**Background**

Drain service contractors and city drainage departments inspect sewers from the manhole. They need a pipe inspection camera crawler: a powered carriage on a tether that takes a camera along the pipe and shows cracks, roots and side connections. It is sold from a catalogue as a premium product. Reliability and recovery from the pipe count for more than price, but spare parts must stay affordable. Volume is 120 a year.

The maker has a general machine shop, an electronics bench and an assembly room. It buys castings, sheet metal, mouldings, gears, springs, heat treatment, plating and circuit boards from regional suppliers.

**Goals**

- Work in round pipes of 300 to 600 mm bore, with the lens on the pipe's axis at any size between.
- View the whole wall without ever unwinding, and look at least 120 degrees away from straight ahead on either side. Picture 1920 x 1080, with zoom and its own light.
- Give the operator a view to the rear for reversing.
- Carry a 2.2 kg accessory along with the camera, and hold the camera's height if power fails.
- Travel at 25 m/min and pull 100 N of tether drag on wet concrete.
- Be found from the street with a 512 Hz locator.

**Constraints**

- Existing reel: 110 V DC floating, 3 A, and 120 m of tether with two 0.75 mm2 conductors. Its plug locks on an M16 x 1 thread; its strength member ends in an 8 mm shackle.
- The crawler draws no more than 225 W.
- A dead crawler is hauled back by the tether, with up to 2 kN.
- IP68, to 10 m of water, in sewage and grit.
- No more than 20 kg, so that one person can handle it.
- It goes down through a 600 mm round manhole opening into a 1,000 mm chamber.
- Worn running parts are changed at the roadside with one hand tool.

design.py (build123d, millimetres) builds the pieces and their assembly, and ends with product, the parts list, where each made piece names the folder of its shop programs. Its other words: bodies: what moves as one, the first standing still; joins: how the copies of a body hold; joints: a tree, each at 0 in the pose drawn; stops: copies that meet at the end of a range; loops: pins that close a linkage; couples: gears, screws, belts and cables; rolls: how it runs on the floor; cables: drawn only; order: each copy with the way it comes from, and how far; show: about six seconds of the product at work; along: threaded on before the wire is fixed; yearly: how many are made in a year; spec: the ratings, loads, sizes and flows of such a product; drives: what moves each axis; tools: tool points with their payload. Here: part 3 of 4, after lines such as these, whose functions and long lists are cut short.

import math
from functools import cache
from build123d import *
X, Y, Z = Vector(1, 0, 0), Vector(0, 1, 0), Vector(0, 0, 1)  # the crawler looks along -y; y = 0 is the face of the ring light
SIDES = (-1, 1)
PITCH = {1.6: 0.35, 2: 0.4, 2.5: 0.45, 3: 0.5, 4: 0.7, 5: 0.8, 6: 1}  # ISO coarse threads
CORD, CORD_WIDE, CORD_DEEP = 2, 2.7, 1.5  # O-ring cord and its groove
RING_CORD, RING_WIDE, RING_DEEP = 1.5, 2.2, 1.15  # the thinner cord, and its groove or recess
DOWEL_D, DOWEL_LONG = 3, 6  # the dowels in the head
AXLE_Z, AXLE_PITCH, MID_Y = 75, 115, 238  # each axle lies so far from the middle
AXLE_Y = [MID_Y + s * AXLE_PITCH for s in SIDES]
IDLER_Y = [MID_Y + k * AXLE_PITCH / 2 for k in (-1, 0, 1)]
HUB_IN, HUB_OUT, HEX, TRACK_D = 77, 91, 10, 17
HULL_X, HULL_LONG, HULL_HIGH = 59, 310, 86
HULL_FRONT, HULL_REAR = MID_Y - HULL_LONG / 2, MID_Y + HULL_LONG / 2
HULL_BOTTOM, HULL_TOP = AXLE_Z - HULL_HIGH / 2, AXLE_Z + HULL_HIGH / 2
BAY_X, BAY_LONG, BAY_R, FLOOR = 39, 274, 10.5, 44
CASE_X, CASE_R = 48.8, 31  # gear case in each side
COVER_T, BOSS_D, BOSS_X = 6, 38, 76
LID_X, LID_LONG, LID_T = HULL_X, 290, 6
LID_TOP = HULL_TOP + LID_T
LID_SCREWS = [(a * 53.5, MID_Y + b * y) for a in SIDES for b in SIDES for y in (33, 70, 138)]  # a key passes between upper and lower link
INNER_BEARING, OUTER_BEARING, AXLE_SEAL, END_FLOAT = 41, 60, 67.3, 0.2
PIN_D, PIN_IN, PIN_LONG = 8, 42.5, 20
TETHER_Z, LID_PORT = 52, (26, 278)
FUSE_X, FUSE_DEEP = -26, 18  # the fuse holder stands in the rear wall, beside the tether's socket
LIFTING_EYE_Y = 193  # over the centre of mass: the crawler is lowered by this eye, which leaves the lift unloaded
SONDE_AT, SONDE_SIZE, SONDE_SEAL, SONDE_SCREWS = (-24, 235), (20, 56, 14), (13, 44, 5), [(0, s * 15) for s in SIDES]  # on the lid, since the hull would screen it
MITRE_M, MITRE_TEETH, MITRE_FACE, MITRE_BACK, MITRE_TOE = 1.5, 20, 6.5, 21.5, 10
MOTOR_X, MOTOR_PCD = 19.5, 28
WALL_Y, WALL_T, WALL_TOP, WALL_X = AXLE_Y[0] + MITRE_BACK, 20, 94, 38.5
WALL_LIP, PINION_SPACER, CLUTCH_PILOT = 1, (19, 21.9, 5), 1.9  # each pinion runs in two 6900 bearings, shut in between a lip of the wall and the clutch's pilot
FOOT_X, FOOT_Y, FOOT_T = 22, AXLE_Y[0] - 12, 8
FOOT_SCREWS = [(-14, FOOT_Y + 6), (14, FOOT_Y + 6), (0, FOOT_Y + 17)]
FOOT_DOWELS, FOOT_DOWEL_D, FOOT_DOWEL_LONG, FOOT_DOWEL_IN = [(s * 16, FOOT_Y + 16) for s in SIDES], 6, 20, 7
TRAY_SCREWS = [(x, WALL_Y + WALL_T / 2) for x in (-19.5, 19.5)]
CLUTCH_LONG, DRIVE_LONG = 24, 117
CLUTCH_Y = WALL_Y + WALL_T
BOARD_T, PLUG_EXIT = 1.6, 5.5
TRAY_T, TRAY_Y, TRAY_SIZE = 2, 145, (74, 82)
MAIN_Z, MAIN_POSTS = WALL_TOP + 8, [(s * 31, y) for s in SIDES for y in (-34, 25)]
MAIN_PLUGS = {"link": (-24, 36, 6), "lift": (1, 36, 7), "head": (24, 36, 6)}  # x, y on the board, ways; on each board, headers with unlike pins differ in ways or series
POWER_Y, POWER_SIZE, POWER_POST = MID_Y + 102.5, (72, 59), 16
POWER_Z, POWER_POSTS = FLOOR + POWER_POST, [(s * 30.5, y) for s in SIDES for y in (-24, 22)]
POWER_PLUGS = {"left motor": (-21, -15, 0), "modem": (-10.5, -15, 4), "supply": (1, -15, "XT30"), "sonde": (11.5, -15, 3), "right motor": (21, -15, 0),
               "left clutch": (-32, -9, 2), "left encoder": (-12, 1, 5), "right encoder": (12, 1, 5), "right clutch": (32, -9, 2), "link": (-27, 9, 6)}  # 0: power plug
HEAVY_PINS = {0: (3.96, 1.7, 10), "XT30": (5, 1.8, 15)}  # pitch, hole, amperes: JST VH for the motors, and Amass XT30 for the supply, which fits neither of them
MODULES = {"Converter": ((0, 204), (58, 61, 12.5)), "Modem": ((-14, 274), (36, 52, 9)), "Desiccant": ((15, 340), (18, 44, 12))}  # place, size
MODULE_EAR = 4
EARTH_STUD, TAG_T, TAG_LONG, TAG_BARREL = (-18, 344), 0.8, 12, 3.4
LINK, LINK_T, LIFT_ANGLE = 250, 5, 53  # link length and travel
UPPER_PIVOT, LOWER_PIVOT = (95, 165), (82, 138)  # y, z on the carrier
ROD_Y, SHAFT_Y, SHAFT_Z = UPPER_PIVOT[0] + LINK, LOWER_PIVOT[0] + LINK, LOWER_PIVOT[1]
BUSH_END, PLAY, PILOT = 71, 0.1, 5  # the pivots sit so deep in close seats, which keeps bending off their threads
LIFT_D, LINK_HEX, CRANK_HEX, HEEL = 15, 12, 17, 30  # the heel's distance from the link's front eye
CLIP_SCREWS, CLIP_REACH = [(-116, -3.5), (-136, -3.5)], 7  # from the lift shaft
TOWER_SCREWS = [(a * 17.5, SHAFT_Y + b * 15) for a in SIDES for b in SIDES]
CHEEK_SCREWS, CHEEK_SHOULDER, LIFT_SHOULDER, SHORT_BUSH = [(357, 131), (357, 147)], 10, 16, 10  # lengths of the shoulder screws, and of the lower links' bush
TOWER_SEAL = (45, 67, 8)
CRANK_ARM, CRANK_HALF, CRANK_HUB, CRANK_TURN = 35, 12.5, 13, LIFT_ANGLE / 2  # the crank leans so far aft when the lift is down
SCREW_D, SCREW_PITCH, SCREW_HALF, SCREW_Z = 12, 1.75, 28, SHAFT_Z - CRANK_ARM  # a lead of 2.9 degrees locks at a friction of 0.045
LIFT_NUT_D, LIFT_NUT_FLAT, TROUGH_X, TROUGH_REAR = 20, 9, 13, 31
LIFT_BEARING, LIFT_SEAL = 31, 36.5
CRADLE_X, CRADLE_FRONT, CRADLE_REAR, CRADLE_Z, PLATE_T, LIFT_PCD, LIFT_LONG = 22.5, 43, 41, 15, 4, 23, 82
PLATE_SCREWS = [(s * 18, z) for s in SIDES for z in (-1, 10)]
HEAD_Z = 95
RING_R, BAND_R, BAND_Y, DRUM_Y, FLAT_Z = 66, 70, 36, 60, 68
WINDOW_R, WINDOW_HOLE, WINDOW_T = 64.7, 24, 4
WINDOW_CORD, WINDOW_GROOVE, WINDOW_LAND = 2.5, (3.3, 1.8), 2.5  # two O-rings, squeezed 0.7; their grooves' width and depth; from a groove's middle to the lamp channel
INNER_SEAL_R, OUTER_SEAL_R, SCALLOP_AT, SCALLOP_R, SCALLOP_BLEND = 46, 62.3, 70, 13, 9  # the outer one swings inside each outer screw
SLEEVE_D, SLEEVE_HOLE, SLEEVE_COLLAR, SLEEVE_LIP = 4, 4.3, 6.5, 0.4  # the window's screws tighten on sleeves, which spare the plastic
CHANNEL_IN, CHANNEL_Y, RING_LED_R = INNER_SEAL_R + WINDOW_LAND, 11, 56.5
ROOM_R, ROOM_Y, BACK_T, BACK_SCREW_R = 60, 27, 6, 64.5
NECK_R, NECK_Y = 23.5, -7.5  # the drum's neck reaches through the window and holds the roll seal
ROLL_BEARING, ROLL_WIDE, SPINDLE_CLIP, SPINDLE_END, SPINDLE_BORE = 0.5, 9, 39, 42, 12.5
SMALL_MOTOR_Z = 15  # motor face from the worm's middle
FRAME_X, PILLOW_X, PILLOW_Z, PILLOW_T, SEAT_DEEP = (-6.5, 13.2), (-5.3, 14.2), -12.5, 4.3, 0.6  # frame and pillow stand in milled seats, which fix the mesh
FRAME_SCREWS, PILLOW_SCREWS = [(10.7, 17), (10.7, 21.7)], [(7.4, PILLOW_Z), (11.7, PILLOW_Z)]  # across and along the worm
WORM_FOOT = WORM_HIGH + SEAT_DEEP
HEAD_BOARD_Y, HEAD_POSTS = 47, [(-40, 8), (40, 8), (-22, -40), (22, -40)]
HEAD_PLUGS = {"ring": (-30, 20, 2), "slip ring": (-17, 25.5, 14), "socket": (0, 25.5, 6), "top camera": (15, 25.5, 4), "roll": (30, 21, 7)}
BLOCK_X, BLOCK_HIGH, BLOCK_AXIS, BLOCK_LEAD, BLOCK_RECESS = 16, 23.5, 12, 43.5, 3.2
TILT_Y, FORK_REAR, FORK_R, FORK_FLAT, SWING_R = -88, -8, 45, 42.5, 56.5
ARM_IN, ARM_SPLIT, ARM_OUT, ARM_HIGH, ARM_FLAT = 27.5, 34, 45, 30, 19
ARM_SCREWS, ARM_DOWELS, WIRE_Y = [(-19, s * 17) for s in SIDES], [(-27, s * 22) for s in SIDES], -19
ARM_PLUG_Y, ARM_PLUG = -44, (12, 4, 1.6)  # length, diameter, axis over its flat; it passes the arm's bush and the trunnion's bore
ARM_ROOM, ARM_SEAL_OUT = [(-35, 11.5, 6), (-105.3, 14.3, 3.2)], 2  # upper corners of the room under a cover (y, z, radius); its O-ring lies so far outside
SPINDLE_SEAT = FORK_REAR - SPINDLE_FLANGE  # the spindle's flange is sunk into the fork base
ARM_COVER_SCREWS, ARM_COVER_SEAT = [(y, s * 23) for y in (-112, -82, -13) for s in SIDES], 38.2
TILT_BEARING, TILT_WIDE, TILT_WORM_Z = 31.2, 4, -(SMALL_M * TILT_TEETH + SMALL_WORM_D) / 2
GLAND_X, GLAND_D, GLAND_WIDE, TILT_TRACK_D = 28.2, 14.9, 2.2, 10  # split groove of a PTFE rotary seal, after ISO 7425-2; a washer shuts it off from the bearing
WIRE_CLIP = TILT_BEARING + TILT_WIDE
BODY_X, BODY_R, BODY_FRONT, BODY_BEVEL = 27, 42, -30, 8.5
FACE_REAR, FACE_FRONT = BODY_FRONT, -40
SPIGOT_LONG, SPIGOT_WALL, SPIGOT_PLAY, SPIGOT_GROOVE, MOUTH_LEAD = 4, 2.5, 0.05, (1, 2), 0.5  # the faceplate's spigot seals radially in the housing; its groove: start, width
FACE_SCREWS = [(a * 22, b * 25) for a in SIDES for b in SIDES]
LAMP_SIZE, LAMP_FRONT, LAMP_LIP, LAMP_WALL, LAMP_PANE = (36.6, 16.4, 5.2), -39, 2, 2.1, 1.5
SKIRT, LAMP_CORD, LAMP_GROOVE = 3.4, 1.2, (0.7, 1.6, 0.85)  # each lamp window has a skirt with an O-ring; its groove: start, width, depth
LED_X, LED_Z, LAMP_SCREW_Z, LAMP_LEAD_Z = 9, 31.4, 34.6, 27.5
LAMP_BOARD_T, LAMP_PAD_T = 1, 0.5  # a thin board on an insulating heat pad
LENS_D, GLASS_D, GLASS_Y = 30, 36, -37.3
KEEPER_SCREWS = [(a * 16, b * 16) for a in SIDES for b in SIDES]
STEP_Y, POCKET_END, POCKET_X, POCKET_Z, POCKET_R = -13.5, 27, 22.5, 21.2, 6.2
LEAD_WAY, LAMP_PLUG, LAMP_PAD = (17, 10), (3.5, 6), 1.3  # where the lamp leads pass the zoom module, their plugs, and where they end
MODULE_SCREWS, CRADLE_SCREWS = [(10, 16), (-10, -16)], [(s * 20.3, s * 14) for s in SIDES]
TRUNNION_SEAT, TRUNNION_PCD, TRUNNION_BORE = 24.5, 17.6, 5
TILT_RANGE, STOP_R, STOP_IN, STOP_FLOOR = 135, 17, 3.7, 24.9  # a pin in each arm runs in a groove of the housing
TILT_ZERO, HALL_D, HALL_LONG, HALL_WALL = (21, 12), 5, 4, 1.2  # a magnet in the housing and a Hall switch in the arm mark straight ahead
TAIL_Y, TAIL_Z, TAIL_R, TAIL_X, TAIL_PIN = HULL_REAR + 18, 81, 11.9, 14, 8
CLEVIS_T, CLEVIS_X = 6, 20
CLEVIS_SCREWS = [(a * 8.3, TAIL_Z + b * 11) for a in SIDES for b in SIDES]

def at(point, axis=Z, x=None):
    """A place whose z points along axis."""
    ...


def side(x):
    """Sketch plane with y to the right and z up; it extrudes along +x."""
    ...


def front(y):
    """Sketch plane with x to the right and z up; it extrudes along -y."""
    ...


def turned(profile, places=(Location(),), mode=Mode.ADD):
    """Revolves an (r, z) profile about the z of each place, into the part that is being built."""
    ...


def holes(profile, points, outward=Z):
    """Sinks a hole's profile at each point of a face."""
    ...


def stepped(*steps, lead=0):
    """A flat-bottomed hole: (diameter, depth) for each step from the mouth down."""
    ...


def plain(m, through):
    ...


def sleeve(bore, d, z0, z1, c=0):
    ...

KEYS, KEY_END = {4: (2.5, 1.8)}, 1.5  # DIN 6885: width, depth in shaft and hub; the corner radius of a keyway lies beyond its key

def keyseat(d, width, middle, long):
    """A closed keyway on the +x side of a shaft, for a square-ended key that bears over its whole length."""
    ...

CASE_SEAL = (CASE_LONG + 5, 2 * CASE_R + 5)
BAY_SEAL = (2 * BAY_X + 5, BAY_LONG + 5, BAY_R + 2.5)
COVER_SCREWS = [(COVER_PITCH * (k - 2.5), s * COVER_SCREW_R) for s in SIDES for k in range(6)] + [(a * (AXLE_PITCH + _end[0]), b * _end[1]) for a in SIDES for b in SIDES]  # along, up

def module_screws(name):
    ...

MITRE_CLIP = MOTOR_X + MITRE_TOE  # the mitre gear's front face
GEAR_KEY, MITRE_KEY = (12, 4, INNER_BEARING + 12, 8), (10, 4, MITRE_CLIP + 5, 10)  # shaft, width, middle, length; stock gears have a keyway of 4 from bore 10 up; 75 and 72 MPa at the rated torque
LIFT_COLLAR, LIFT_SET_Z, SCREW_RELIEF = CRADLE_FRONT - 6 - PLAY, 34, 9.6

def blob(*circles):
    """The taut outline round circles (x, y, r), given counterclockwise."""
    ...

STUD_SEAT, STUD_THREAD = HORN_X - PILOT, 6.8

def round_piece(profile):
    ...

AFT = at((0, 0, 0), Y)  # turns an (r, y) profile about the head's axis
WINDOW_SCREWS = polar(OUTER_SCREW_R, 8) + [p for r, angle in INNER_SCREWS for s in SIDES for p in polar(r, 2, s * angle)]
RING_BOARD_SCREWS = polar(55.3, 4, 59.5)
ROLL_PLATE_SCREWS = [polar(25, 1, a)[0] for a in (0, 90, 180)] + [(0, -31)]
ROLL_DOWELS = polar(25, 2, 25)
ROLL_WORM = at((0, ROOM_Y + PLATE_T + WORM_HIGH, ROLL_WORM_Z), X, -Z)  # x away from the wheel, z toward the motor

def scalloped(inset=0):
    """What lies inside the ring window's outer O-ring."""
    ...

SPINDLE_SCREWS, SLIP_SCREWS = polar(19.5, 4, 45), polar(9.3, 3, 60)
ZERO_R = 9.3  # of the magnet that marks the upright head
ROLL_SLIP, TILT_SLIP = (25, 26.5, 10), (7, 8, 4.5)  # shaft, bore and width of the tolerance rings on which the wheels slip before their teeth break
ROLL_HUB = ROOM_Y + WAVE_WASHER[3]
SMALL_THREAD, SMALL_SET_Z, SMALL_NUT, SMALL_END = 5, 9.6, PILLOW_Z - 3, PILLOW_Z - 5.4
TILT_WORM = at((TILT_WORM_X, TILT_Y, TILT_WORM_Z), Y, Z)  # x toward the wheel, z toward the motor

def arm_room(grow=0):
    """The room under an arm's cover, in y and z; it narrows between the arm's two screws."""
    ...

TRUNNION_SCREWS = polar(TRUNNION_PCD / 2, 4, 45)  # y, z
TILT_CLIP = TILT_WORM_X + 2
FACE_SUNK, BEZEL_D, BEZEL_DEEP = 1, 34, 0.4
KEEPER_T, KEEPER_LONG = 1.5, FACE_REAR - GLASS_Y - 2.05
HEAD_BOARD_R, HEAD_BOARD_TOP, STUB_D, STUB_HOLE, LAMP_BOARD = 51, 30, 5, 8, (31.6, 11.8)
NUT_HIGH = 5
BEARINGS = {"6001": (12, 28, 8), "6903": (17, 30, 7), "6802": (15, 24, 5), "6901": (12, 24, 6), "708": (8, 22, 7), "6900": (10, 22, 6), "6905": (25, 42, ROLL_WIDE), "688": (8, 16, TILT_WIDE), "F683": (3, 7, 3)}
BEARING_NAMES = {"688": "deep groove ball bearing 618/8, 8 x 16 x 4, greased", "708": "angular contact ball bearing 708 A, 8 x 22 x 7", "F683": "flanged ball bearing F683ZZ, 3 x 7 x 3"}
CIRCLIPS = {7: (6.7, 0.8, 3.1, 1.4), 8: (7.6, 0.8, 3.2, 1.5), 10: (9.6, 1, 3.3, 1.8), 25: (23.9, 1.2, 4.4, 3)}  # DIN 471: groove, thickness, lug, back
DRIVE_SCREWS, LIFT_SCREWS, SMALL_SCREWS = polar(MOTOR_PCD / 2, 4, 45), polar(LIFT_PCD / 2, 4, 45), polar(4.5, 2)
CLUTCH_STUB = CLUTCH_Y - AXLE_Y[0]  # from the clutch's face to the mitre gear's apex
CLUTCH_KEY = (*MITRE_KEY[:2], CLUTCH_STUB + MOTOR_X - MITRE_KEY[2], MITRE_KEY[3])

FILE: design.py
@cache
def make_clutch():
    """Stacks between gearmotor and bulkhead; its face lies on z = 0."""
    with BuildPart() as clutch:
        turned([(7.1, CLUTCH_PILOT), (11, CLUTCH_PILOT, 0.4), (11, 0), (18, 0, 0.3), (18, -CLUTCH_LONG, 0.3), (11.02, -CLUTCH_LONG), (11.02, 2.2 - CLUTCH_LONG), (10.1, 2.2 - CLUTCH_LONG), (10.1, -2), (7.1, -2)])
        with Locations(Rot(0, 0, 45) * Pos(19, 0, 6 - CLUTCH_LONG)):  # lead outlet
            Box(4, 5, 10)
        holes(plain(3, CLUTCH_LONG), [(*p, 0) for p in DRIVE_SCREWS])
    return clutch.part


@cache
def make_clutch_hub():
    back, clip = CLUTCH_PILOT + PLAY, CLUTCH_STUB - MITRE_TOE
    with BuildPart() as hub:
        turned([(0, 2.4 - CLUTCH_LONG), (10.05, 2.4 - CLUTCH_LONG), (10.05, -2.05), (7.05, -2.05), (7.05, back), (5, back), (5, clip), (4.8, clip), (4.8, clip + 1.1), (5, clip + 1.1), (5, clip + 2.5, 0.4), (0, clip + 2.5)])
        with BuildSketch(Plane.XY.offset(-CLUTCH_LONG)):
            Circle(4)
            with Locations((0, 3.01)):
                Rectangle(8, 2, align=(Align.CENTER, Align.MIN), mode=Mode.SUBTRACT)
        extrude(amount=17, mode=Mode.SUBTRACT)
        turned(sleeve(0, 8.4, -CLUTCH_LONG, 4.2 - CLUTCH_LONG), mode=Mode.SUBTRACT)
        keyseat(*CLUTCH_KEY)
    return hub.part


@cache
def make_module(name):
    """A potted unit with two screw ears."""
    (x, y), (wide, long, high) = MODULES[name]
    spots = [(a - x, b - y) for a, b in module_screws(name)]
    with BuildPart() as module:
        with BuildSketch():
            RectangleRounded(wide, long, 2)
        extrude(amount=high)
        with Locations([(*p, 2) for p in spots]):
            Box(2 * MODULE_EAR, 2 * MODULE_EAR, high, align=(Align.CENTER, Align.CENTER, Align.MIN), mode=Mode.SUBTRACT)
        holes(plain(3, 2), [(*p, 2) for p in spots])
    return module.part


@cache
def make_sonde():
    """Coil and driver, potted in a plastic case."""
    wide, long, high = SONDE_SIZE
    with BuildPart() as sonde:
        with BuildSketch():
            RectangleRounded(wide, long, 6)
        extrude(amount=high)
        fillet(sonde.edges().group_by(Axis.Z)[-1], 3)
        holes(stepped((3, 6)), [(*p, 0) for p in SONDE_SCREWS], -Z)
    return sonde.part

@cache
def make_earth_tag():
    with BuildPart() as tag:
        with BuildSketch():
            add(blob((0, 0, 4), (0, TAG_LONG - 4, TAG_BARREL / 2)))
            Circle(2.15, mode=Mode.SUBTRACT)
        extrude(amount=TAG_T)
        turned(sleeve(0, TAG_BARREL - 0.2, TAG_LONG - 5, TAG_LONG), [at((0, 0, TAG_BARREL / 2), Y)])
    return tag.part


@cache
def make_line_plug():
    """Plug and socket, mated."""
    long, d, axis = ARM_PLUG
    with BuildPart() as plug:
        turned(sleeve(0, d, -long / 2, long / 2, 0.4), [at((0, 0, axis), X)])
        split(bisect_by=Plane.XY)
    return plug.part


PLUG_SIZE = {0: (7.9, 8.5, 16.5), **{ways: (2 * ways + 1.9, 4.5, 8) for ways in range(2, 8)}, 14: (15.9, 5, 8), "XT30": (10.2, 5.2, 17.5)}  # JST VH, PH and PHD and Amass XT30, mated
PLUG_NAME = {0: "Power plug", 2: "Small plug", 3: "Sonde plug", 4: "Video plug", 5: "Encoder plug", 6: "Signal plug", 7: "Axis plug", 14: "Double plug", "XT30": "Supply plug"}


@cache
def make_board_plug(ways):
    """A header with its keyed plug."""
    wide, deep, high = PLUG_SIZE[ways]
    with BuildPart() as plug:
        Box(wide, deep, high, align=(Align.CENTER, Align.CENTER, Align.MIN))
        with Locations((0, -deep / 2, high)):  # latch
            Box(wide / 3, 1.6, high, mode=Mode.SUBTRACT)
    return plug.part


@cache
def make_cable_clip():
    with BuildPart() as clip:
        with BuildSketch(side(0)):
            with Locations((-CLIP_REACH, 3.1)):
                Circle(3.1)
            with Locations((-CLIP_REACH, 0)):
                Rectangle(CLIP_REACH + 3.5, 1.2, align=Align.MIN)
            with Locations((-CLIP_REACH, 3.1)):
                Circle(2.5, mode=Mode.SUBTRACT)
        extrude(amount=3.5, both=True)
        holes(plain(3, 1.2), [(0, 0, 1.2)])
    return clip.part


SLIP_LONG, SLIP_FLANGE, STUB_END = 22, 1.5, 49.5


@cache
def make_slip_ring():
    with BuildPart() as ring:
        turned([(0, -SLIP_LONG), (6.2, -SLIP_LONG, 0.4), (6.2, 0), (12, 0), (12, SLIP_FLANGE), (STUB_D / 2 + 0.03, SLIP_FLANGE), (STUB_D / 2 + 0.03, -4), (0, -4)])
        holes(plain(2, SLIP_FLANGE), [(*p, SLIP_FLANGE) for p in SLIP_SCREWS])
    return ring.part


MODULE_END, BARREL_Y = 24, -34.5
MODULE_PLUG, MODULE_PLUG_Z = (9, 4, 6), 8


@cache
def make_module_plug():
    with BuildPart() as plug:
        Box(*MODULE_PLUG, align=(Align.CENTER, Align.CENTER, Align.MIN))
        chamfer(plug.edges().filter_by(Axis.Z).group_by(Axis.Y)[-1], 0.8)
    return plug.part


@cache
def make_zoom_module():
    with BuildPart() as module:
        with BuildSketch(front(STEP_Y)):
            RectangleRounded(32, 42, 5)
        extrude(amount=STEP_Y - MODULE_END)
        turned(sleeve(0, LENS_D, BARREL_Y, STEP_Y), [AFT])
        holes([(0, 0), (13.5, 0), (13, -1.5), (11.5, -1.5), (11, -4), (9, -4), (8.5, -7), (6.5, -7), (6, -10), (4, -10), (3.5, -11), (2, -10.3), (0, -10)], [(0, BARREL_Y, 0)], -Y)  # lens rings
        holes(stepped((2, 5)), [(x, STEP_Y, z) for x, z in MODULE_SCREWS], -Y)
    return module.part


@cache
def make_rear_camera():
    return round_piece([(0, 0), (8, 0, 0.4), (8, 13, 0.5), (4, 13), (3.5, 12), (0, 12.5)])


@cache
def make_lamp_led():
    """A power LED under its round optic."""
    return round_piece([(0, 0), (5.5, 0), (5.5, 3.6), (4.4, 3.6), (4.2, 4.4), (2.8, 5.1), (0, 5.4)])


# ---- Where each copy goes, on which body, and from which side it is put in ----

places, pieces, bodies, joins = {}, {}, {"chassis": []}, []


def made(name, material, finish, **more):
    pieces[name] = {"folder": name.lower().replace(" ", "_"), "material": material, "finish": finish, **more}


def bought(name, sold_as, **more):
    pieces[name] = {"bought": sold_as, **more}


def thread(d, pitch, start, end, male=False):
    return {"male": male, "d": d, "pitch": pitch, "from": list(start), "to": list(end)}


def copy(name, place, body):
    places.setdefault(name, []).append(place)
    bodies.setdefault(body, []).append(f"{name}-{len(places[name])}")
    return bodies[body][-1]


def fit(steps, name, spots, body, way=None, travel=30, join=None, path=None):
    """Adds copies of a piece as one step of the assembly; join is (other copy, how)."""
    copies = [copy(name, p, body) for p in (spots if isinstance(spots, list) else [spots])]
    put(steps, copies, way, travel, path)
    joins.extend([c, *join] for c in copies if join)
    return copies[0]


def put(steps, copies, way=None, travel=30, path=None):
    move = {"path": [tuple(p) for p in path]} if path else {"from": tuple(way), "travel": travel} if way else {}
    steps.append({"put": copies, **move})


def mount(steps, name, group, way=None, travel=30, path=None):
    """Puts in what was built aside."""
    steps.append({"group": name, "steps": group})
    put(steps, ["@" + name], way, travel, path)


# Screws, studs and nuts go in with medium threadlocker, which is not listed under the joins
# Those of ring window, lamp boards and faceplate have a nylon patch instead, since threadlocker cracks polycarbonate
# Bearings, bushes, pins, shaft seals and cable bushes are drawn at their nominal sizes, without the oversize that makes their press fits
SCREWS = {"ISO4762": "Cap screw", "ISO10642": "Flat screw", "ISO7380": "Button screw", "ISO7045": "Pan screw", "ISO4026": "Set screw"}


def screws(steps, norm, m, long, points, outward, body, frame=Location()):
    name = f"{SCREWS[norm]} M{m}x{long}"
    bought(name, f"{norm} M{m}x{long}", material="stainless steel A2", finish="stainless steel")
    spots = [frame * at(p, outward) for p in points]
    fit(steps, name, spots, body, Plane(spots[0]).z_dir, long + 2)


def bearing(steps, name, place, shaft, housing, way, travel=30):
    """shaft and housing: (copy, body); no copy where that ring is a sliding fit."""
    rings = []
    for ring, (seat, body) in (("inner", shaft), ("outer", housing)):
        bought(f"Bearing {name} {ring}", BEARING_NAMES.get(name, f"BEARING {name}"), material="bearing steel 100Cr6", finish="steel")
        rings.append(copy(f"Bearing {name} {ring}", place, body))
        joins.extend([[rings[-1], seat, "press"]] * bool(seat))
    put(steps, rings, way, travel)


def key(steps, spec, shaft_place, body):
    d, width, middle, long = spec
    name = f"Key {width}x{long}"
    bought(name, f"square-ended parallel key DIN6885 B {width} x {width} x {long}, steel C45", material="steel C45", finish="bright steel")
    fit(steps, name, shaft_place * at((d / 2 - KEYS[width][0], 0, middle), X, Z), body, Plane(shaft_place).x_dir, 8)


def circlip(steps, d, place, shaft, body, way):
    groove, thick = CIRCLIPS[d][:2]
    bought(f"Circlip {d}", f"shaft circlip DIN 471 {d} x {thick}, groove {groove} x {thick + 0.1:.1f}", material="spring steel", finish="blackened spring steel", flexible=True)
    fit(steps, f"Circlip {d}", place, body, way, 5, (shaft, "snap"))


def slipping_wheel(steps, name, slip, place, start, shaft, body, way, travel):
    """A worm wheel with its tolerance ring, pressed onto the shaft."""
    group = []
    wheel = fit(group, name, place, body)
    ring = fit(group, f"Tolerance ring {slip[0]}", place * Pos(0, 0, start), body, -way, 15, (wheel, "press"))
    joins.append([ring, shaft, "press"])
    mount(steps, name.lower(), group, way, travel)


def o_ring(steps, bore, place, body, way, cord=1.5):
    bought(f"O-ring {bore}", f"ORING {bore}x{cord}", material="rubber NBR")
    fit(steps, f"O-ring {bore}", place, body, way, 12)


def plug_place(board_place, x, y, turn, back):
    return board_place * (Pos(x, y) * Rot(0, 180, 0) if back else Pos(x, y, BOARD_T)) * Rot(0, 0, turn)


def plugs(steps, table, board_place, board_copy, body, turn=0, back=False):
    for x, y, ways in table.values():
        place = plug_place(board_place, x, y, turn, back)
        fit(steps, PLUG_NAME[ways], place, body, Plane(place).z_dir, 10, (board_copy, "solder"))


AL, STAINLESS, MARINE, BRONZE = "aluminium 6061-T6", "stainless steel 304", "stainless steel 316", "phosphor bronze"
SHAFTING = "stainless steel 420"  # hardened to 50 HRC and plunge-ground where the shaft seals run
BLACK, BRIGHT, STEEL = "#17181c anodised aluminium", "anodised aluminium", "stainless steel"
made("Hull", AL, BLACK)
made("Side cover", AL, BLACK)
made("Lid", AL, BLACK)
made("Guard", "stainless spring steel 301", STEEL)
made("Stub axle", SHAFTING, STEEL)
made("Drive axle", SHAFTING, STEEL)
made("Axle gear", "case-hardening steel 16MnCr5", "steel")
made("Idler gear", "case-hardening steel 16MnCr5", "steel")
made("Bulkhead", AL, "aluminium")
made("Pinion spacer", AL, "aluminium")
made("Wheel hub", AL, BLACK)
made("Tyre", "rubber NBR", "#3d4148 rubber")
made("End washer", MARINE, STEEL)
made("Lift tower", AL, BLACK)
made("Lift shaft", SHAFTING, STEEL)
made("Lift crank", "alloy steel 42CrMo4", "blackened steel")
made("Lift nut", BRONZE, "bronze", threads=[thread(SCREW_D, SCREW_PITCH, (0, LIFT_NUT_D / 2, 0), (0, -LIFT_NUT_D / 2, 0))])
made("Lift lead screw", "alloy steel 42CrMo4", "blackened steel", threads=[thread(SCREW_D, SCREW_PITCH, (0, 0, -SCREW_HALF), (0, 0, SCREW_HALF), True)])
made("Lift cradle", AL, "aluminium")
made("Cradle plate", AL, "aluminium")
made("Upper link", STAINLESS, STEEL)
made("Lower link", STAINLESS, STEEL)
made("Rear cheek", STAINLESS, STEEL)
made("Tie rod", MARINE, STEEL)  # cold-drawn bar
made("Pivot stud", MARINE, STEEL, threads=[thread(5, 0.8, (0, 0, STUD_SEAT - 1.3), (0, 0, STUD_SEAT - STUD_THREAD), True)])  # cold-drawn bar
made("Peg", MARINE, STEEL, set=True)
made("Carrier", AL, BLACK, threads=[thread(5, 0.8, *[(s * x, UPPER_PIVOT[0], UPPER_PIVOT[1] - HEAD_Z) for x in (STUD_SEAT, 45)]) for s in SIDES])
made("Light drum", AL, BRIGHT)
made("Ring window", "PC", "#dcdfec translucent plastic")
made("Window sleeve", MARINE, STEEL)
made("Roll spacer", AL, "aluminium")
made("Drum cover", AL, BRIGHT)
made("Top block", AL, BLACK)
made("Roll spindle", SHAFTING, STEEL)
made("Roll plate", AL, "aluminium")
made("Roll wheel", BRONZE, "bronze")
made("Tilt wheel", BRONZE, "bronze")
made("Head worm", "alloy steel 42CrMo4", "steel")
made("Motor frame", AL, "aluminium")
made("Worm pillow", AL, "aluminium")
made("Fork base", AL, BRIGHT)
made("Fork arm", AL, BRIGHT)
made("Arm cover", AL, BRIGHT)
made("Seal washer", BRONZE, "bronze")
made("Drive trunnion", SHAFTING, STEEL)
made("Wire trunnion", SHAFTING, STEEL)
made("Camera housing", AL, BRIGHT)
made("Faceplate", AL, BLACK)
made("Lamp window", "PC", "clear")
made("Lamp pad", "silicone", "grey rubber")
made("Glass keeper", AL, BLACK)
made("Module cradle", STAINLESS, STEEL)
made("Tail clevis", MARINE, STEEL)
made("Tail swivel", MARINE, STEEL)
made("Tray", "aluminium 5052-H32", "aluminium")
made("Main board", "FR4", "green plastic")
made("Power board", "FR4", "green plastic")
made("Head board", "FR4", "green plastic")
made("Ring board", "FR4", "white plastic")
made("Lamp board", "FR4", "white plastic")

for name, sold_as, grams, spots, m in (
        ("Drive", "planetary gear motor 36 mm, 24 V, 60 W, 70 rpm, 5.7 N m, encoder", 690, DRIVE_SCREWS, 3),
        ("Lift", "planetary gear motor 28 mm, 24 V, 90 rpm, 0.6 N m, encoder", 195, LIFT_SCREWS, 2.5),
        ("Roll", "planetary gear motor 16 mm, 12 V, 540 rpm, 0.035 N m, encoder", 32, SMALL_SCREWS, 1.6),
        ("Tilt", "high-power spur gear motor 12 mm, 150:1, 12 V, 200 rpm, 0.04 N m, encoder", 10.5, SMALL_SCREWS, 1.6)):
    bought(f"{name} motor", sold_as, material="steel", finish="zinc steel", grams=grams, threads=[thread(m, PITCH[m], (*p, 0), (*p, -round(2.15 * m, 1))) for p in spots])
    bought(f"{name} motor shaft", sold_as, material="steel C45", finish="steel")
CLUTCH = "electromagnetic tooth clutch 36 mm, 24 V, 6 W, 8 N m, open without power"
bought("Clutch", CLUTCH, material="steel", finish="blackened steel", grams=115)
bought("Clutch hub", CLUTCH, material="steel", finish="steel", grams=65)
bought("Mitre gear", "mitre bevel gear, module 1.5, 20 teeth, case-hardened, bore 10", material="case-hardening steel 16MnCr5", finish="blackened steel")
SLIP_RING = "capsule slip ring 12.5 mm, 18 ways, 1.5 A, with HD video pair"
bought("Slip ring", SLIP_RING, material="plastic", finish="black plastic", grams=9)
bought("Slip ring stub", SLIP_RING, material="plastic", finish="black plastic", grams=1)
for name, d, outside, grams in (("Axle seal", TRACK_D, 28, 6), ("Lift seal", LIFT_D, 24, 4.8), ("Roll seal", 28, 40, 10)):
    bought(name, f"rotary shaft seal {d} x {outside} x 7, type DC, two opposed sprung lips, nbr", material="rubber NBR", finish="black rubber", grams=grams)
bought("Idler pin", f"hardened and ground straight pin {PIN_D} g6 x {PIN_LONG}", material="hardened steel", finish="steel")
bought("Foot dowel", f"pull dowel {FOOT_DOWEL_D} m6 x {FOOT_DOWEL_LONG} with M4 thread and air flat, DIN 7979 D", material="hardened steel", finish="steel")
bought("Pinion shim", "shim ring DIN 988 10 x 16 x 1", material="steel", finish="steel")
bought("Tilt seal", f"double-acting rotary shaft seal {TILT_TRACK_D} x {GLAND_D} x {GLAND_WIDE}, twin-edged PTFE ring on an nbr O-ring", material="rubber NBR and PTFE", finish="black rubber", grams=0.3)
bought("Wave washer", "wave spring washer 25.4 x 30 x 0.4, free height 2.4, 60 N at 1", material="spring steel", finish="blackened spring steel", flexible=True)
for name, d, long in (("Stop pin", DOWEL_D, DOWEL_LONG), ("Dowel", DOWEL_D, DOWEL_LONG), ("Tail pin", TAIL_PIN, 2 * CLEVIS_X)):
    bought(name, f"ISO2338 {d}x{long}", material="stainless steel A2", finish=STEEL)
for (d, bore, wide), torque in ((ROLL_SLIP, 1.05), (TILT_SLIP, 0.5)):  # the wave washer's friction adds 0.15 N m to the first; a corrugated strip, drawn as a solid wall
    bought(f"Tolerance ring {d}", f"torque-limiting tolerance ring, shaft {d}, bore {bore}, {wide} wide, slips at {torque} N m", material="stainless steel", finish=STEEL)
bought("Zero magnet", "neodymium disc magnet 3 x 2, N45", material="neodymium", finish="nickel", grams=0.1)
bought("Tilt sensor", "Hall switch, potted, 5 x 4, 3.3 V, open drain", material="plastic", finish="black plastic", grams=0.3)
bought("Arm plug", "keyed in-line round nano plug and socket 4 mm, 11 ways, 1 A", material="PA66", finish="black plastic", grams=0.5)
bought("Lamp plug", "keyed panel socket and plug 3.5 mm, 4 ways, 1 A", material="PA66", finish="white plastic", grams=0.2)
bought("Module plug", "keyed header and plug 1 mm, 6 ways, 1 A", material="PA66", finish="white plastic", grams=0.3)
bought("Trunnion grommet", "slit rubber cable bush 5 x 2 x 10", material="rubber", finish="black rubber")  # it goes round the loom once the plug has passed, and grips it
bought("Earth tag", "crimped earthing tag M4, for 0.75 mm2", material="copper", finish="tin", grams=0.6)
bought("Stub grommet", "rubber sleeve grommet, bore 5, for a hole of 8", material="rubber", finish="black rubber")
bought("Idler bush", "sintered bush 8 x 12 x 10", material="sintered bronze", finish="bronze")
bought("Long bush", "oil-soaked bronze collar bush 8 x 12 x 16, faced to 14", material="sintered bronze", finish="bronze")
bought("Short bush", "oil-soaked bronze collar bush 6 x 10 x 10", material="sintered bronze", finish="bronze")
for long in (CHEEK_SHOULDER, LIFT_SHOULDER):
    bought(f"Shoulder screw {long}", f"shoulder screw 6 x {long}, M5, ISO 7379, stainless", material="stainless steel A2", finish=STEEL, threads=[thread(5, 0.8, (0, 0, -long - PLAY), (0, 0, -long - PLAY - 9.5), True)])
bought("Nut", "flange nut M5, smooth, stainless A2, DIN 6923", material="stainless steel A2", finish=STEEL, threads=[thread(5, 0.8, (0, 0, 0), (0, 0, NUT_HIGH))])
bought("Worm nut", "ISO4032 M2", material="stainless steel A2", finish=STEEL)
bought("Eye nut", "ISO4032 M8", material="stainless steel A2", finish=STEEL)
bought("Eye bolt", "eye bolt DIN580 M8, 140 kg, stainless A2", material="stainless steel A2", finish=STEEL, grams=47, threads=[thread(8, 1.25, (0, 0, -13), (0, 0, 0), True)])
bought("Dome nut", "DIN1587 M5", material="stainless steel A2", finish=STEEL)
bought("Lock washer", "spring washer DIN 127 M3", material="stainless steel A2", finish=STEEL)
bought("Cable clip", "stainless P-clip for 5 mm cable, M3", material="stainless steel A2", finish=STEEL)
for name, size in (("Arm grommet", "8 x 6 x 8"), ("Block grommet", "5 x 4 x 6"), ("Lid grommet", "5 x 4 x 6")):
    bought(name, f"nylon cable bush {size}", material="PA66", finish="white plastic")
bought("Clinch standoff", "STANDOFF M3x8")
for long in (POWER_POST, HEAD_BOARD_Y - ROOM_Y):
    bought(f"Standoff {long}", f"brass board pillar M3 x {long}, with stud", material="brass", finish="brass",
           threads=[thread(3, 0.5, (0, 0, 0), (0, 0, -6), True), thread(3, 0.5, (0, 0, long), (0, 0, long - 7))])
NICKEL = dict(material="brass, nickel plated", finish="nickel")  # the O-rings under the hexagons are left undrawn
bought("Gland", "brass cable gland M12 x 1.5, cable 3 to 6.5 mm, IP68, with O-ring", grams=13, threads=[thread(12, 1.5, (0, 0, 0), (0, 0, -6), True)], **NICKEL)
# Hull and head are filled to 0.5 bar through a regulator, and each has a pressure sensor: the seals then see 0.5 bar either way down to 10 m
bought("Fill valve", "tyre-type fill valve M8 x 1 with O-ring and sealing cap", grams=7, threads=[thread(8, 1, (0, 0, 0), (0, 0, -6), True)], **NICKEL)
bought("Head socket", "IP68 M12 bulkhead socket, 8 pins, keyed, 30 V, 2 A", grams=16, threads=[thread(16, 1.5, (0, 0, 0), (0, 0, -6.5), True), thread(12, 1, (0, 0, 4), (0, 0, -3))], **NICKEL)
bought("Head plug", "IP68 M12 overmoulded plug, 8 pins, keyed, 30 V, 2 A", grams=24, threads=[thread(12, 1, (0, 0, 4), (0, 0, -2.5), True)], **NICKEL)
bought("Fuse holder", "IP68 panel fuse holder M12 x 1, insulated, with O-rings and ceramic fuse 5 x 20, T 4 A, 300 V DC", grams=14, threads=[thread(12, 1, (0, 0, 0), (0, 0, -6.5), True)], **NICKEL)
bought("Tether socket", "keyed underwater bulkhead connector 16 mm, screw-locked, 6 pins, 300 V, 5 A, IP68", material=MARINE, finish=STEEL, grams=26,
       threads=[thread(16, 1.5, (0, 0, 0), (0, 0, -6.5), True), thread(16, 1, (0, 0, 14), (0, 0, 5), True)])  # the outer thread takes the locking sleeve of the tether's plug
for name, sold_as, grams, finish in (("Converter", "isolated DC converter 110 V (66 to 160 V) to 24 V, 240 W", 110, "aluminium"), ("Modem", "two-wire tether modem with inlet filter, 110 V", 25, "black plastic"),
                                     ("Desiccant", "silica gel cartridge 8 g", 12, "white plastic")):
    bought(name, sold_as, material="plastic", finish=finish, grams=grams)
bought("Sonde", "potted locating sonde 512 Hz, 5 V, IP68", material="plastic", finish="black plastic", grams=35, threads=[thread(3, 0.5, (*p, 0), (*p, 6)) for p in SONDE_SCREWS])
for ways, name in PLUG_NAME.items():
    pitch, _, amperes = HEAVY_PINS.get(ways, (2, None, 2))
    bought(name, f"keyed header and plug {pitch} mm, {2 if ways in HEAVY_PINS else ways} ways, {amperes} A", material="PA66", finish="white plastic", grams=1)
bought("Zoom module", "zoom block camera 1920 x 1080, 10 x optical, 12 V 4 W", material="plastic and glass", finish="black plastic", grams=85,
       threads=[thread(2, 0.4, (x, STEP_Y, z), (x, STEP_Y + 5, z)) for x, z in MODULE_SCREWS])
bought("Rear camera", "sealed bullet camera 16 mm with LEDs, 12 V 1 W, IP68", material="aluminium", finish="black plastic", grams=8)
bought("Lamp LED", "power LED 3535 with insulated heat pad and 11 mm optic, white, 3 V 700 mA", material="acrylic", finish="#f1ecdc plastic", grams=0.8)
bought("Lens glass", "sapphire window 36 x 2", material="glass", finish="clear", grams=8)
LAMP_SEAL = (LAMP_SIZE[0] - 0.8, LAMP_SIZE[1] - 0.8, LAMP_SIZE[2] - 0.4)
FACE_SEAL = (2 * POCKET_X - RING_DEEP, 2 * POCKET_Z - RING_DEEP, POCKET_R - RING_DEEP / 2)
for name, size, cord in (("Lid seal", BAY_SEAL, CORD), ("Side seal", (*CASE_SEAL, CASE_SEAL[1] / 2), CORD), ("Tower seal", TOWER_SEAL, CORD), ("Sonde seal", SONDE_SEAL, CORD), ("Lamp seal", LAMP_SEAL, LAMP_CORD),
                         ("Face seal", FACE_SEAL, RING_CORD)):
    bought(name, f"O-ring of {cord} mm cord, {2 * (size[0] + size[1]) - (8 - 2 * math.pi) * size[2]:.0f} long, NBR", material="rubber NBR", finish="black rubber")
bought("Arm seal", f"O-ring of {RING_CORD} mm cord, {arm_room(ARM_SEAL_OUT).wire().length:.0f} long, NBR", material="rubber NBR", finish="black rubber")
for name, long in (("Outer window seal", scalloped().wire().length), ("Inner window seal", 2 * math.pi * INNER_SEAL_R)):  # soft, so that the window bows little between its screws
    bought(name, f"O-ring of {WINDOW_CORD} mm cord, {long:.0f} long, silicone 40 Shore A", material="silicone", finish="grey rubber")

order, HAND, IDLER_ROWS = [], {-1: "left", 1: "right"}, ("front", "middle", "rear")
SINK = CORD_DEEP / 2


def across(s, y, z, x=Z):
    """For pieces whose z is the distance from the middle plane."""
    return at((0, y, z), s * X, x)


def link_plane(s, x, y, z):
    """For a plate that lies from x outward, drawn in y and z."""
    return at((x if s > 0 else -x - LINK_T, y, z), X, Y)


# Hull with its gear trains: both bearings are pressed onto an axle, and their outer rings slide into hull and cover
fit(order, "Hull", Location(), "chassis")
axles, gears, idlers, mitres = {}, {}, {}, {}
for s in SIDES:
    for y, row in zip(AXLE_Y, ("front", "rear")):
        body, place, group = f"{HAND[s]} {row} axle", across(s, y, AXLE_Z), []
        axles[s, y] = fit(group, "Drive axle" if row == "front" else "Stub axle", place, body), body
        key(group, GEAR_KEY, place, body)
        gears[s, y] = fit(group, "Axle gear", place, body, -s * X)
        bearing(group, "6001", place * Pos(0, 0, INNER_BEARING), axles[s, y], (None, "chassis"), -s * X)
        bearing(group, "6903", place * Pos(0, 0, OUTER_BEARING), axles[s, y], (None, "chassis"), s * X, 35)
        if row == "front":
            key(group, MITRE_KEY, place, body)
        mount(order, body, group, s * X, 40)
        if row == "front":
            mitres[s] = fit(order, "Mitre gear", place * Pos(0, 0, MOTOR_X), body, path=[-s * X * 15, Z * 65])
            circlip(order, 10, place * Pos(0, 0, MITRE_CLIP - 1), *axles[s, y], -s * X)
    for y, row in zip(IDLER_Y, IDLER_ROWS):
        body, place, group = f"{HAND[s]} {row} idler", across(s, y, AXLE_Z, Z if row == "middle" else Y), []
        fit(order, "Idler pin", place * Pos(0, 0, PIN_IN), "chassis", s * X, join=("Hull-1", "press"))
        idlers[s, y] = fit(group, "Idler gear", place, body)
        fit(group, "Idler bush", place * Pos(0, 0, CASE_X + 0.1), body, s * X, 12, (idlers[s, y], "press"))
        mount(order, body, group, s * X)
    place, group = across(s, MID_Y, AXLE_Z, s * Y), []
    cover = fit(group, "Side cover", place, "chassis")
    for y in AXLE_Y:
        fit(group, "Axle seal", at((s * (AXLE_SEAL + 7), y, AXLE_Z), -s * X), "chassis", -s * X, 20, (cover, "press"))
    fit(order, "Side seal", place * Pos(0, 0, HULL_X - SINK), "chassis", s * X, 40)
    mount(order, f"{HAND[s]} cover", group, s * X, 40)
    screws(order, "ISO4762", 3, 10, [(*p, HULL_X + COVER_T - 3.2) for p in COVER_SCREWS], Z, "chassis", place)

# Electrics on the floor, the drive unit, the boards
fit(order, "Tether socket", at((0, HULL_REAR, TETHER_Z), Y), "chassis", Y, 10)
fit(order, "Fuse holder", at((FUSE_X, HULL_REAR, TETHER_Z), Y, Z), "chassis", Y, FUSE_DEEP + 2)
for name, (spot, size) in MODULES.items():
    fit(order, name, Pos(*spot, FLOOR), "chassis", Z, 80)
    screws(order, "ISO4762", 3, 8, [(x, y, FLOOR + 2) for x, y in module_screws(name)], Z, "chassis")
fit(order, "Earth tag", Pos(*EARTH_STUD, FLOOR), "chassis", Z, 80)
screws(order, "ISO4762", 4, 6, [(*EARTH_STUD, FLOOR + TAG_T)], Z, "chassis")
group, pinions, drive_motors = [], {}, {}
fit(group, "Bulkhead", Location(), "chassis")
for s in SIDES:
    body, place = f"{HAND[s]} motor", at((s * MOTOR_X, CLUTCH_Y, AXLE_Z), -Y, X)
    phase = place * Rot(0, 0, 90 + 180 / MITRE_TEETH)
    clutch = [copy("Clutch", place * Rot(0, 0, 45 - 45 * s), "chassis"), copy("Clutch hub", phase, body)]
    shaft, wide = [], BEARINGS["6900"][2]
    put(shaft, clutch)
    bearing(shaft, "6900", place * Pos(0, 0, CLUTCH_PILOT + PLAY), (clutch[1], body), (None, "chassis"), -Y, 35)
    fit(shaft, "Pinion spacer", place * Pos(0, 0, CLUTCH_PILOT + PLAY + wide), "chassis", -Y)
    bearing(shaft, "6900", place * Pos(0, 0, WALL_T - WALL_LIP - wide), (clutch[1], body), (None, "chassis"), -Y)
    mount(group, f"{HAND[s]} clutch", shaft, Y, 40)
    drive_motors[s] = [copy("Drive motor", place * Pos(0, 0, -CLUTCH_LONG), "chassis"), copy("Drive motor shaft", phase * Pos(0, 0, -CLUTCH_LONG), body)]
    put(group, drive_motors[s], Y)
    screws(group, "ISO4762", 3, 50, [(*p, WALL_T) for p in DRIVE_SCREWS], Z, "chassis", place)
    fit(group, "Pinion shim", place * Pos(0, 0, WALL_T - WALL_LIP), body, -Y, 18)
    key(group, CLUTCH_KEY, phase, body)
    pinions[s] = fit(group, "Mitre gear", phase * Pos(0, 0, CLUTCH_STUB) * Rot(180, 0, 0), body, -Y, 18)
    circlip(group, 10, phase * Pos(0, 0, CLUTCH_STUB - MITRE_TOE), clutch[1], body, -Y)
mount(order, "drive unit", group, path=[Y * 8.5, Z * 80])
fit(order, "Foot dowel", [Pos(x, y, FLOOR - FOOT_DOWEL_IN) for x, y in FOOT_DOWELS], "chassis", Z, 85, ("Hull-1", "press"))
screws(order, "ISO4762", 5, 14, [(x, y, FLOOR + FOOT_T) for x, y in FOOT_SCREWS], Z, "chassis")
fit(order, f"Standoff {POWER_POST}", [Pos(x, POWER_Y + y, FLOOR) for x, y in POWER_POSTS], "chassis", Z, 80)
POWER, MAIN, group = Pos(0, POWER_Y, POWER_Z), Pos(0, TRAY_Y, MAIN_Z), []
plugs(group, POWER_PLUGS, POWER, fit(group, "Power board", POWER, "chassis"), "chassis", 180)
mount(order, "power board", group, Z, 70)
screws(order, "ISO4762", 3, 6, [(*p, BOARD_T) for p in POWER_POSTS], Z, "chassis", POWER)
group = []
fit(group, "Tray", Pos(0, TRAY_Y, WALL_TOP), "chassis")
fit(group, "Clinch standoff", [Pos(x, TRAY_Y + y, WALL_TOP) for x, y in MAIN_POSTS], "chassis", -Z, 10, ("Tray-1", "press"))
mount(order, "tray", group, Z, 40)
screws(order, "ISO4762", 3, 6, [(x, y, WALL_TOP + TRAY_T) for x, y in TRAY_SCREWS], Z, "chassis")
group = []
plugs(group, MAIN_PLUGS, MAIN, fit(group, "Main board", MAIN, "chassis"), "chassis")
mount(order, "main board", group, Z)
screws(order, "ISO4762", 3, 6, [(*p, BOARD_T) for p in MAIN_POSTS], Z, "chassis", MAIN)

# Lid with the lift's drive
LIFT_SHAFT_AT = at((0, SHAFT_Y, SHAFT_Z), X, -Z) * Rot(0, 0, CRANK_TURN)
SCREW_AT = at((0, SHAFT_Y, SCREW_Z), -Y, Z)
NUT_TRAVEL = 2 * CRANK_ARM * math.tan(math.radians(CRANK_TURN))
LIFT_NUT_AT = at((0, SHAFT_Y + NUT_TRAVEL / 2, SCREW_Z), X, -Z)
top = []
fit(top, "Lift tower", Location(), "chassis")
fit(top, "Lift crank", LIFT_SHAFT_AT, "lower links", -Z, 35)
fit(top, "Lift shaft", LIFT_SHAFT_AT, "lower links", X, 100)
for s in SIDES:
    bearing(top, "6802", across(s, SHAFT_Y, SHAFT_Z) * Pos(0, 0, LIFT_BEARING), ("Lift shaft-1", "lower links"), ("Lift tower-1", "chassis"), s * X)
    fit(top, "Lift seal", at((s * (LIFT_SEAL + 7), SHAFT_Y, SHAFT_Z), -s * X), "chassis", s * X, 20, ("Lift tower-1", "press"))
fit(top, "Tower seal", Pos(0, SHAFT_Y, LID_TOP - SINK), "chassis", -Z)
fit(top, "Lid", Location(), "chassis", path=[-Z * 1.5, Plane(LIFT_SHAFT_AT).x_dir * 40])
fit(top, "Gland", Pos(*LID_PORT, LID_TOP), "chassis", Z, 10)
fit(top, "Fill valve", Pos(-LID_PORT[0], LID_PORT[1], LID_TOP), "chassis", Z, 10)
o_ring(top, 10, Pos(0, LIFTING_EYE_Y, LID_TOP - RING_DEEP / 2), "chassis", Z)
fit(top, "Eye bolt", at((0, LIFTING_EYE_Y, LID_TOP), Z, Y), "chassis", Z, 15)
fit(top, "Eye nut", at((0, LIFTING_EYE_Y, HULL_TOP), -Z), "chassis", -Z, 10)
SONDE = Pos(*SONDE_AT, LID_TOP)
fit(top, "Lid grommet", SONDE * Pos(0, 0, -LID_T - 0.2), "chassis", -Z, 10, ("Lid-1", "press"))
fit(top, "Sonde seal", SONDE * Pos(0, 0, -SINK), "chassis", Z, 10)
fit(top, "Sonde", SONDE, "chassis", Z, 10)
screws(top, "ISO7380", 3, 10, [(*p, -LID_T) for p in SONDE_SCREWS], -Z, "chassis", SONDE)
group, motor_group = [], []
fit(group, "Lift cradle", Pos(0, SHAFT_Y, SCREW_Z), "chassis")
bearing(group, "708", SCREW_AT * Pos(0, 0, -TROUGH_REAR - 7), (None, "lift motor"), (None, "chassis"), -Y, 85)
fit(group, "Lift nut", LIFT_NUT_AT, "lift nut", Z)
fit(group, "Lift lead screw", SCREW_AT, "lift motor", -Y, 85)
bearing(group, "6901", SCREW_AT * Pos(0, 0, LIFT_COLLAR), ("Lift lead screw-1", "lift motor"), (None, "chassis"), -Y, 10)
PLATE_AT = at((0, SHAFT_Y - CRADLE_FRONT, SCREW_Z), -Y, X)
fit(motor_group, "Cradle plate", PLATE_AT, "chassis")
LIFT_MOTOR_AT = at((0, SHAFT_Y - CRADLE_FRONT - PLATE_T, SCREW_Z), Y, -X)
put(motor_group, [copy("Lift motor", LIFT_MOTOR_AT, "chassis"), copy("Lift motor shaft", LIFT_MOTOR_AT, "lift motor")], -Y, 20)
screws(motor_group, "ISO10642", 2.5, 8, [(*p, PLATE_T) for p in LIFT_SCREWS], Z, "chassis", LIFT_MOTOR_AT)
mount(group, "lift motor", motor_group, -Y, 20)

screws(group, "ISO7380", 3, 10, [(*p, PLATE_T) for p in PLATE_SCREWS], Z, "chassis", PLATE_AT)
screws(group, "ISO4026", 4, 4, [(6.5, 0, LIFT_SET_Z)], X, "lift motor", SCREW_AT)
mount(top, "lift cradle", group, Plane(LIFT_SHAFT_AT).x_dir, 40)
screws(top, "ISO4762", 4, 45, [(x, y, SCREW_Z - CRADLE_Z) for x, y in TOWER_SCREWS], -Z, "chassis")
fit(order, "Lid seal", Pos(0, MID_Y, HULL_TOP - SINK), "chassis", Z)
mount(order, "lid", top, Z, 50)
screws(order, "ISO10642", 4, 12, [(x, y, LID_TOP) for x, y in LID_SCREWS], Z, "chassis")

# Tail
TAIL = Pos(0, TAIL_Y, TAIL_Z)
fit(order, "Tail clevis", Location(), "chassis", Y)
screws(order, "ISO10642", 5, 14, [(x, HULL_REAR + CLEVIS_T, z) for x, z in CLEVIS_SCREWS], Y, "chassis")
fit(order, "Tail swivel", TAIL, "tail", Y)
fit(order, "Tail pin", TAIL * at((-CLEVIS_X, 0, 0), X), "chassis", X, 45, ("Tail clevis-1", "press"))

# Camera: the loom is threaded from inside through the trunnion's hole, arm plug first. The zoom module is plugged up in front of the housing, and draws the loom along its channel as it goes in
HEAD = Pos(0, 0, HEAD_Z)
CAMERA = HEAD * Pos(0, TILT_Y, 0)
FORWARD = at((0, 0, 0), -Y, X)  # for flat pieces drawn in x and z
fork, group = [], []
fit(fork, "Camera housing", CAMERA, "camera")
fit(fork, "Zero magnet", CAMERA * at((BODY_X - 2.5, *TILT_ZERO), X), "camera", X, 5, ("Camera housing-1", "glue"))
fit(group, "Zoom module", CAMERA, "camera")
fit(group, "Module plug", CAMERA * at((0, MODULE_END, MODULE_PLUG_Z), Y), "camera", Y, 8, ("Zoom module-1", "solder"))
fit(group, "Module cradle", CAMERA * Pos(0, STEP_Y, 0) * FORWARD, "camera", -Y)
fit(group, "Lamp plug", [CAMERA * Pos(-LEAD_WAY[0], STEP_Y, s * LEAD_WAY[1]) * FORWARD for s in SIDES], "camera", -Y, 5, ("Module cradle-1", "glue"))
screws(group, "ISO4762", 2, 5, [(x, STEP_Y - 1, z) for x, z in MODULE_SCREWS], -Y, "camera", CAMERA)
mount(fork, "zoom module", group, -Y, 60)
screws(fork, "ISO4762", 2, 4, [(x, STEP_Y - 1, z) for x, z in CRADLE_SCREWS], -Y, "camera", CAMERA)
for turn in (0, 180):
    place, group = CAMERA * Rot(0, turn, 0) * Pos(0, BODY_FRONT, LED_Z) * FORWARD, []
    fit(fork, "Lamp pad", place, "camera", -Y, 15)
    lamp = fit(group, "Lamp board", place * Pos(0, 0, LAMP_PAD_T), "camera")
    fit(group, "Lamp LED", [place * Pos(s * LED_X, 0, LAMP_PAD_T + LAMP_BOARD_T) for s in SIDES], "camera", -Y, 10, (lamp, "solder"))
    mount(fork, f"lamp {turn}", group, -Y, 15)
    screws(fork, "ISO7045", 2, 5, [(0, LAMP_SCREW_Z - LED_Z, LAMP_PAD_T + LAMP_BOARD_T)], Z, "camera", place)
    group = []
    fit(group, "Lamp window", CAMERA * Rot(0, turn, 0), "camera")
    fit(group, "Lamp seal", place * Pos(0, 0, -LAMP_GROOVE[0] - LAMP_GROOVE[1] / 2), "camera", Y, 5)
    mount(fork, f"lamp window {turn}", group, -Y, 15)
group = []
fit(group, "Faceplate", CAMERA, "camera")
o_ring(group, 32, CAMERA * at((0, GLASS_Y - RING_DEEP / 2, 0), Y), "camera", Y)
fit(group, "Lens glass", CAMERA * at((0, GLASS_Y, 0), Y), "camera", Y, 12)
fit(group, "Glass keeper", CAMERA * Pos(0, FACE_REAR, 0) * FORWARD, "camera", Y, 12)
screws(group, "ISO4762", 2, 5, [(x, FACE_REAR + KEEPER_T, z) for x, z in KEEPER_SCREWS], Y, "camera", CAMERA)
fit(group, "Face seal", CAMERA * Pos(0, FACE_REAR + SPIGOT_GROOVE[0] + SPIGOT_GROOVE[1] / 2, 0) * FORWARD, "camera", Y, 5)
mount(fork, "faceplate", group, -Y, 15)
screws(fork, "ISO7045", 2.5, 16, [(x, FACE_FRONT + FACE_SUNK, z) for x, z in FACE_SCREWS], -Y, "camera", CAMERA)

# Fork: the slip ring's leads are threaded through the bare base, and plugged up in the arms before the covers go on
trunnions = {}
for s in SIDES:
    place = CAMERA * across(s, 0, 0, Y)
    o_ring(fork, 8, place * Pos(0, 0, TRUNNION_SEAT - RING_DEEP / 2), "camera", s * X)
    trunnions[s] = fit(fork, "Drive trunnion" if s > 0 else "Wire trunnion", place, "camera", s * X, 10), "camera"
    screws(fork, "ISO10642", 2, 6, [(*p, BODY_X) for p in TRUNNION_SCREWS], Z, "camera", place)
SPINDLE_AT, neck, group = HEAD * at((0, 0, 0), Y, Z), [], []
fit(group, "Roll spindle", SPINDLE_AT, "fork")
fit(group, "Zero magnet", SPINDLE_AT * Pos(ZERO_R, 0, SPINDLE_END - 2), "fork", Y, 5, ("Roll spindle-1", "glue"))
put(group, [copy("Slip ring", SPINDLE_AT * Pos(0, 0, SPINDLE_END), "fork"), copy("Slip ring stub", SPINDLE_AT * Pos(0, 0, SPINDLE_END - 3.95), "carrier")], Y, 25)
screws(group, "ISO4762", 2, 5, [(*p, SPINDLE_END + SLIP_FLANGE) for p in SLIP_SCREWS], Z, "fork", SPINDLE_AT)
fit(neck, "Fork base", HEAD, "fork")
for s in SIDES:
    fit(neck, "Dowel", [HEAD * at((s * (ARM_IN - DOWEL_LONG / 2), y, z), s * X) for y, z in ARM_DOWELS], "fork", s * X, 8, ("Fork base-1", "press"))
o_ring(neck, 16, SPINDLE_AT * Pos(0, 0, SPINDLE_SEAT - RING_DEEP / 2), "fork", Y)
mount(neck, "spindle", group, Y, 10)
screws(neck, "ISO10642", 3, 10, [(*p, FORK_REAR) for p in SPINDLE_SCREWS], Z, "fork", SPINDLE_AT)
mount(fork, "neck", neck, Y)
for s in SIDES:
    arm_at, place = HEAD * Rot(0, 90 - 90 * s, 0), CAMERA * across(s, 0, 0, Y)
    o_ring(fork, 10, HEAD * at((s * (ARM_IN - RING_DEEP / 2), WIRE_Y, 0), X), "fork", s * X)
    group = []
    arm = fit(group, "Fork arm", arm_at, "fork")
    fit(group, "Stop pin", arm_at * at((ARM_IN + STOP_IN, TILT_Y - STOP_R, 0), -X), "fork", -s * X, 8, (arm, "press"))
    mount(fork, f"{HAND[s]} arm", group, s * X)
    fit(fork, "Arm grommet", arm_at * at(((ARM_IN + ARM_SPLIT) / 2 - 4, WIRE_Y, 0), X), "fork", s * X, 10, (arm, "press"))
    fit(fork, "Arm plug", arm_at * at((ARM_SPLIT, ARM_PLUG_Y, 0), X), "fork", s * X, 10, (arm, "glue"))
    if s > 0:
        fit(fork, "Tilt sensor", CAMERA * at((ARM_IN + HALL_WALL, *TILT_ZERO), X), "fork", X, 10, (arm, "glue"))
    screws(fork, "ISO10642", 4, 14, [(ARM_SPLIT, y, z) for y, z in ARM_SCREWS], X, "fork", arm_at)
    fit(fork, "Tilt seal", place * Pos(0, 0, GLAND_X), "fork", s * X, 16, (arm, "press"))
    fit(fork, "Seal washer", place, "fork", s * X, 15)
    bearing(fork, "688", place * Pos(0, 0, TILT_BEARING), trunnions[s], (arm, "fork"), s * X, 15)
fit(fork, "Trunnion grommet", CAMERA * across(-1, 0, 0, Y) * Pos(0, 0, TRUNNION_SEAT + 1), "camera", -X, 14, ("Wire trunnion-1", "press"))
circlip(fork, 8, CAMERA * across(-1, 0, 0, Y) * Pos(0, 0, WIRE_CLIP), *trunnions[-1], -X)
slipping_wheel(fork, "Tilt wheel", TILT_SLIP, CAMERA * across(1, 0, 0, Y), WIRE_CLIP + 0.3, *trunnions[1], X, 10)
circlip(fork, 7, CAMERA * across(1, 0, 0, Y) * Pos(0, 0, TILT_CLIP), *trunnions[1], X)


def worm_unit(steps, name, place, worm_turn, body, path):
    """Gearmotor, frame, worm and bearings of a head axis, built aside and screwed down."""
    group, rotor, plane = [], f"{name.lower()} motor", Plane(place)
    spin, motor_at = place * Rot(0, 0, worm_turn), Pos(0, 0, SMALL_MOTOR_Z) * Rot(0, 180, 0)
    fit(group, "Motor frame", place, body)
    put(group, [copy(f"{name} motor", place * motor_at, body), copy(f"{name} motor shaft", spin * motor_at, rotor)], plane.z_dir, 12)
    screws(group, "ISO4762", 1.6, 4, [(*p, 1.5) for p in SMALL_SCREWS], Z, body, place * motor_at)
    worm = fit(group, "Head worm", spin, rotor, -plane.z_dir, 10)
    screws(group, "ISO4026", 2, 3, [(0, 4, SMALL_SET_Z)], Y, rotor, spin)
    bearing(group, "F683", place * Pos(0, 0, PILLOW_Z + 3) * Rot(180, 0, 0), (worm, rotor), (None, body), -plane.z_dir, 10)
    fit(group, "Worm pillow", place, body, -plane.z_dir, 10)
    bearing(group, "F683", place * Pos(0, 0, SMALL_NUT), (worm, rotor), (None, body), -plane.z_dir, 10)
    fit(group, "Worm nut", spin * Pos(0, 0, SMALL_NUT) * Rot(180, 0, 0), rotor, -plane.z_dir, 4)
    mount(steps, f"{name.lower()} drive", group, path=path)
    screws(steps, "ISO4762", 2, 6, [(a, 3 - WORM_FOOT, b) for a, b in FRAME_SCREWS + PILLOW_SCREWS], Y, body, place)


worm_unit(fork, "Tilt", HEAD * TILT_WORM, 180, "fork", [X * 0.8, -Z * 1.5, X * 15])
for s in SIDES:
    arm_at = HEAD * Rot(0, 90 - 90 * s, 0)
    fit(fork, "Arm seal", arm_at * at((ARM_SPLIT - RING_DEEP / 2, 0, 0), X, Y), "fork", s * X, 15)
    fit(fork, "Arm cover", arm_at, "fork", s * X, 15)
    screws(fork, "ISO4762", 2.5, 8, [(ARM_COVER_SEAT, y, z) for y, z in ARM_COVER_SCREWS], X, "fork", arm_at)

# Light drum with the roll drive
head, group = [], []
RING_BOARD, HEAD_BOARD = HEAD * Pos(0, CHANNEL_Y, 0) * FORWARD, HEAD * Pos(0, HEAD_BOARD_Y + BOARD_T, 0) * FORWARD
fit(head, "Light drum", HEAD, "carrier")
fit(head, "Roll seal", HEAD * at((0, NECK_Y, 0), Y), "carrier", -Y, 15, ("Light drum-1", "press"))
fit(head, "Ring board", RING_BOARD, "carrier", -Y, 20)
screws(head, "ISO4762", 2.5, 6, [(*p, BOARD_T) for p in RING_BOARD_SCREWS], Z, "carrier", RING_BOARD)
WINDOW_AT = HEAD * Pos(0, WINDOW_T, 0) * FORWARD
for name in ("Outer window seal", "Inner window seal"):
    fit(head, name, WINDOW_AT * Pos(0, 0, -WINDOW_GROOVE[1] / 2), "carrier", -Y, 15)
fit(head, "Ring window", WINDOW_AT, "carrier", -Y, 15)
fit(head, "Window sleeve", [WINDOW_AT * Pos(p) for p in WINDOW_SCREWS], "carrier", -Y, 8)
screws(head, "ISO7380", 3, 10, [(*p, WINDOW_T + SLEEVE_LIP) for p in WINDOW_SCREWS], Z, "carrier", WINDOW_AT)
bearing(head, "6905", HEAD * at((0, ROLL_BEARING, 0), Y), ("Roll spindle-1", "fork"), ("Light drum-1", "carrier"), Y, 62)
mount(head, "fork", fork, -Y, 50)  # a tube through the drum's open end backs the front bearing's inner ring, so that the press does not load its balls
fit(head, "Roll spacer", HEAD * at((0, ROLL_BEARING + ROLL_WIDE, 0), Y), "carrier", Y, 55)
bearing(head, "6905", HEAD * at((0, ROOM_Y - ROLL_WIDE, 0), Y), (None, "fork"), ("Light drum-1", "carrier"), Y, 50)  # its inner ring slides, so that the wave washer preloads both
fit(head, "Dowel", [HEAD * at((x, ROOM_Y - DOWEL_LONG / 2, z), Y) for x, z in ROLL_DOWELS], "carrier", Y, 40, ("Light drum-1", "press"))
fit(head, "Roll plate", HEAD, "carrier", Y, 40)
screws(head, "ISO10642", 3, 10, [(x, ROOM_Y + PLATE_T, z) for x, z in ROLL_PLATE_SCREWS], Y, "carrier", HEAD)
fit(head, "Wave washer", SPINDLE_AT * Pos(0, 0, ROOM_Y), "fork", Y, 40)
slipping_wheel(head, "Roll wheel", ROLL_SLIP, SPINDLE_AT, ROLL_HUB + 0.5, "Roll spindle-1", "fork", Y, 40)
circlip(head, 25, SPINDLE_AT * Pos(0, 0, SPINDLE_CLIP), "Roll spindle-1", "fork", Y)
worm_unit(head, "Roll", HEAD * ROLL_WORM, 180, "carrier", [Y * 0.7, Vector(-0.2, 3.2, -1.2), Y * 35])
fit(head, f"Standoff {HEAD_BOARD_Y - ROOM_Y}", [HEAD * at((x, ROOM_Y, z), Y) for x, z in HEAD_POSTS], "carrier", Y, 40)
plugs(group, HEAD_PLUGS, HEAD_BOARD, fit(group, "Head board", HEAD_BOARD, "carrier"), "carrier", back=True)  # the headers face the drum's open end
joins.append([fit(group, "Stub grommet", HEAD_BOARD, "carrier", -Y, 10, ("Head board-1", "press")), "Slip ring stub-1", "press"])
mount(head, "head board", group, Y)
screws(head, "ISO4762", 3, 6, [(*p, 0) for p in HEAD_POSTS], -Z, "carrier", HEAD_BOARD)
group = []
fit(group, "Top block", HEAD, "carrier")
fit(group, "Rear camera", HEAD * at((0, DRUM_Y - 12, FLAT_Z + BLOCK_AXIS), Y), "carrier", Y, 15, ("Top block-1", "glue"))
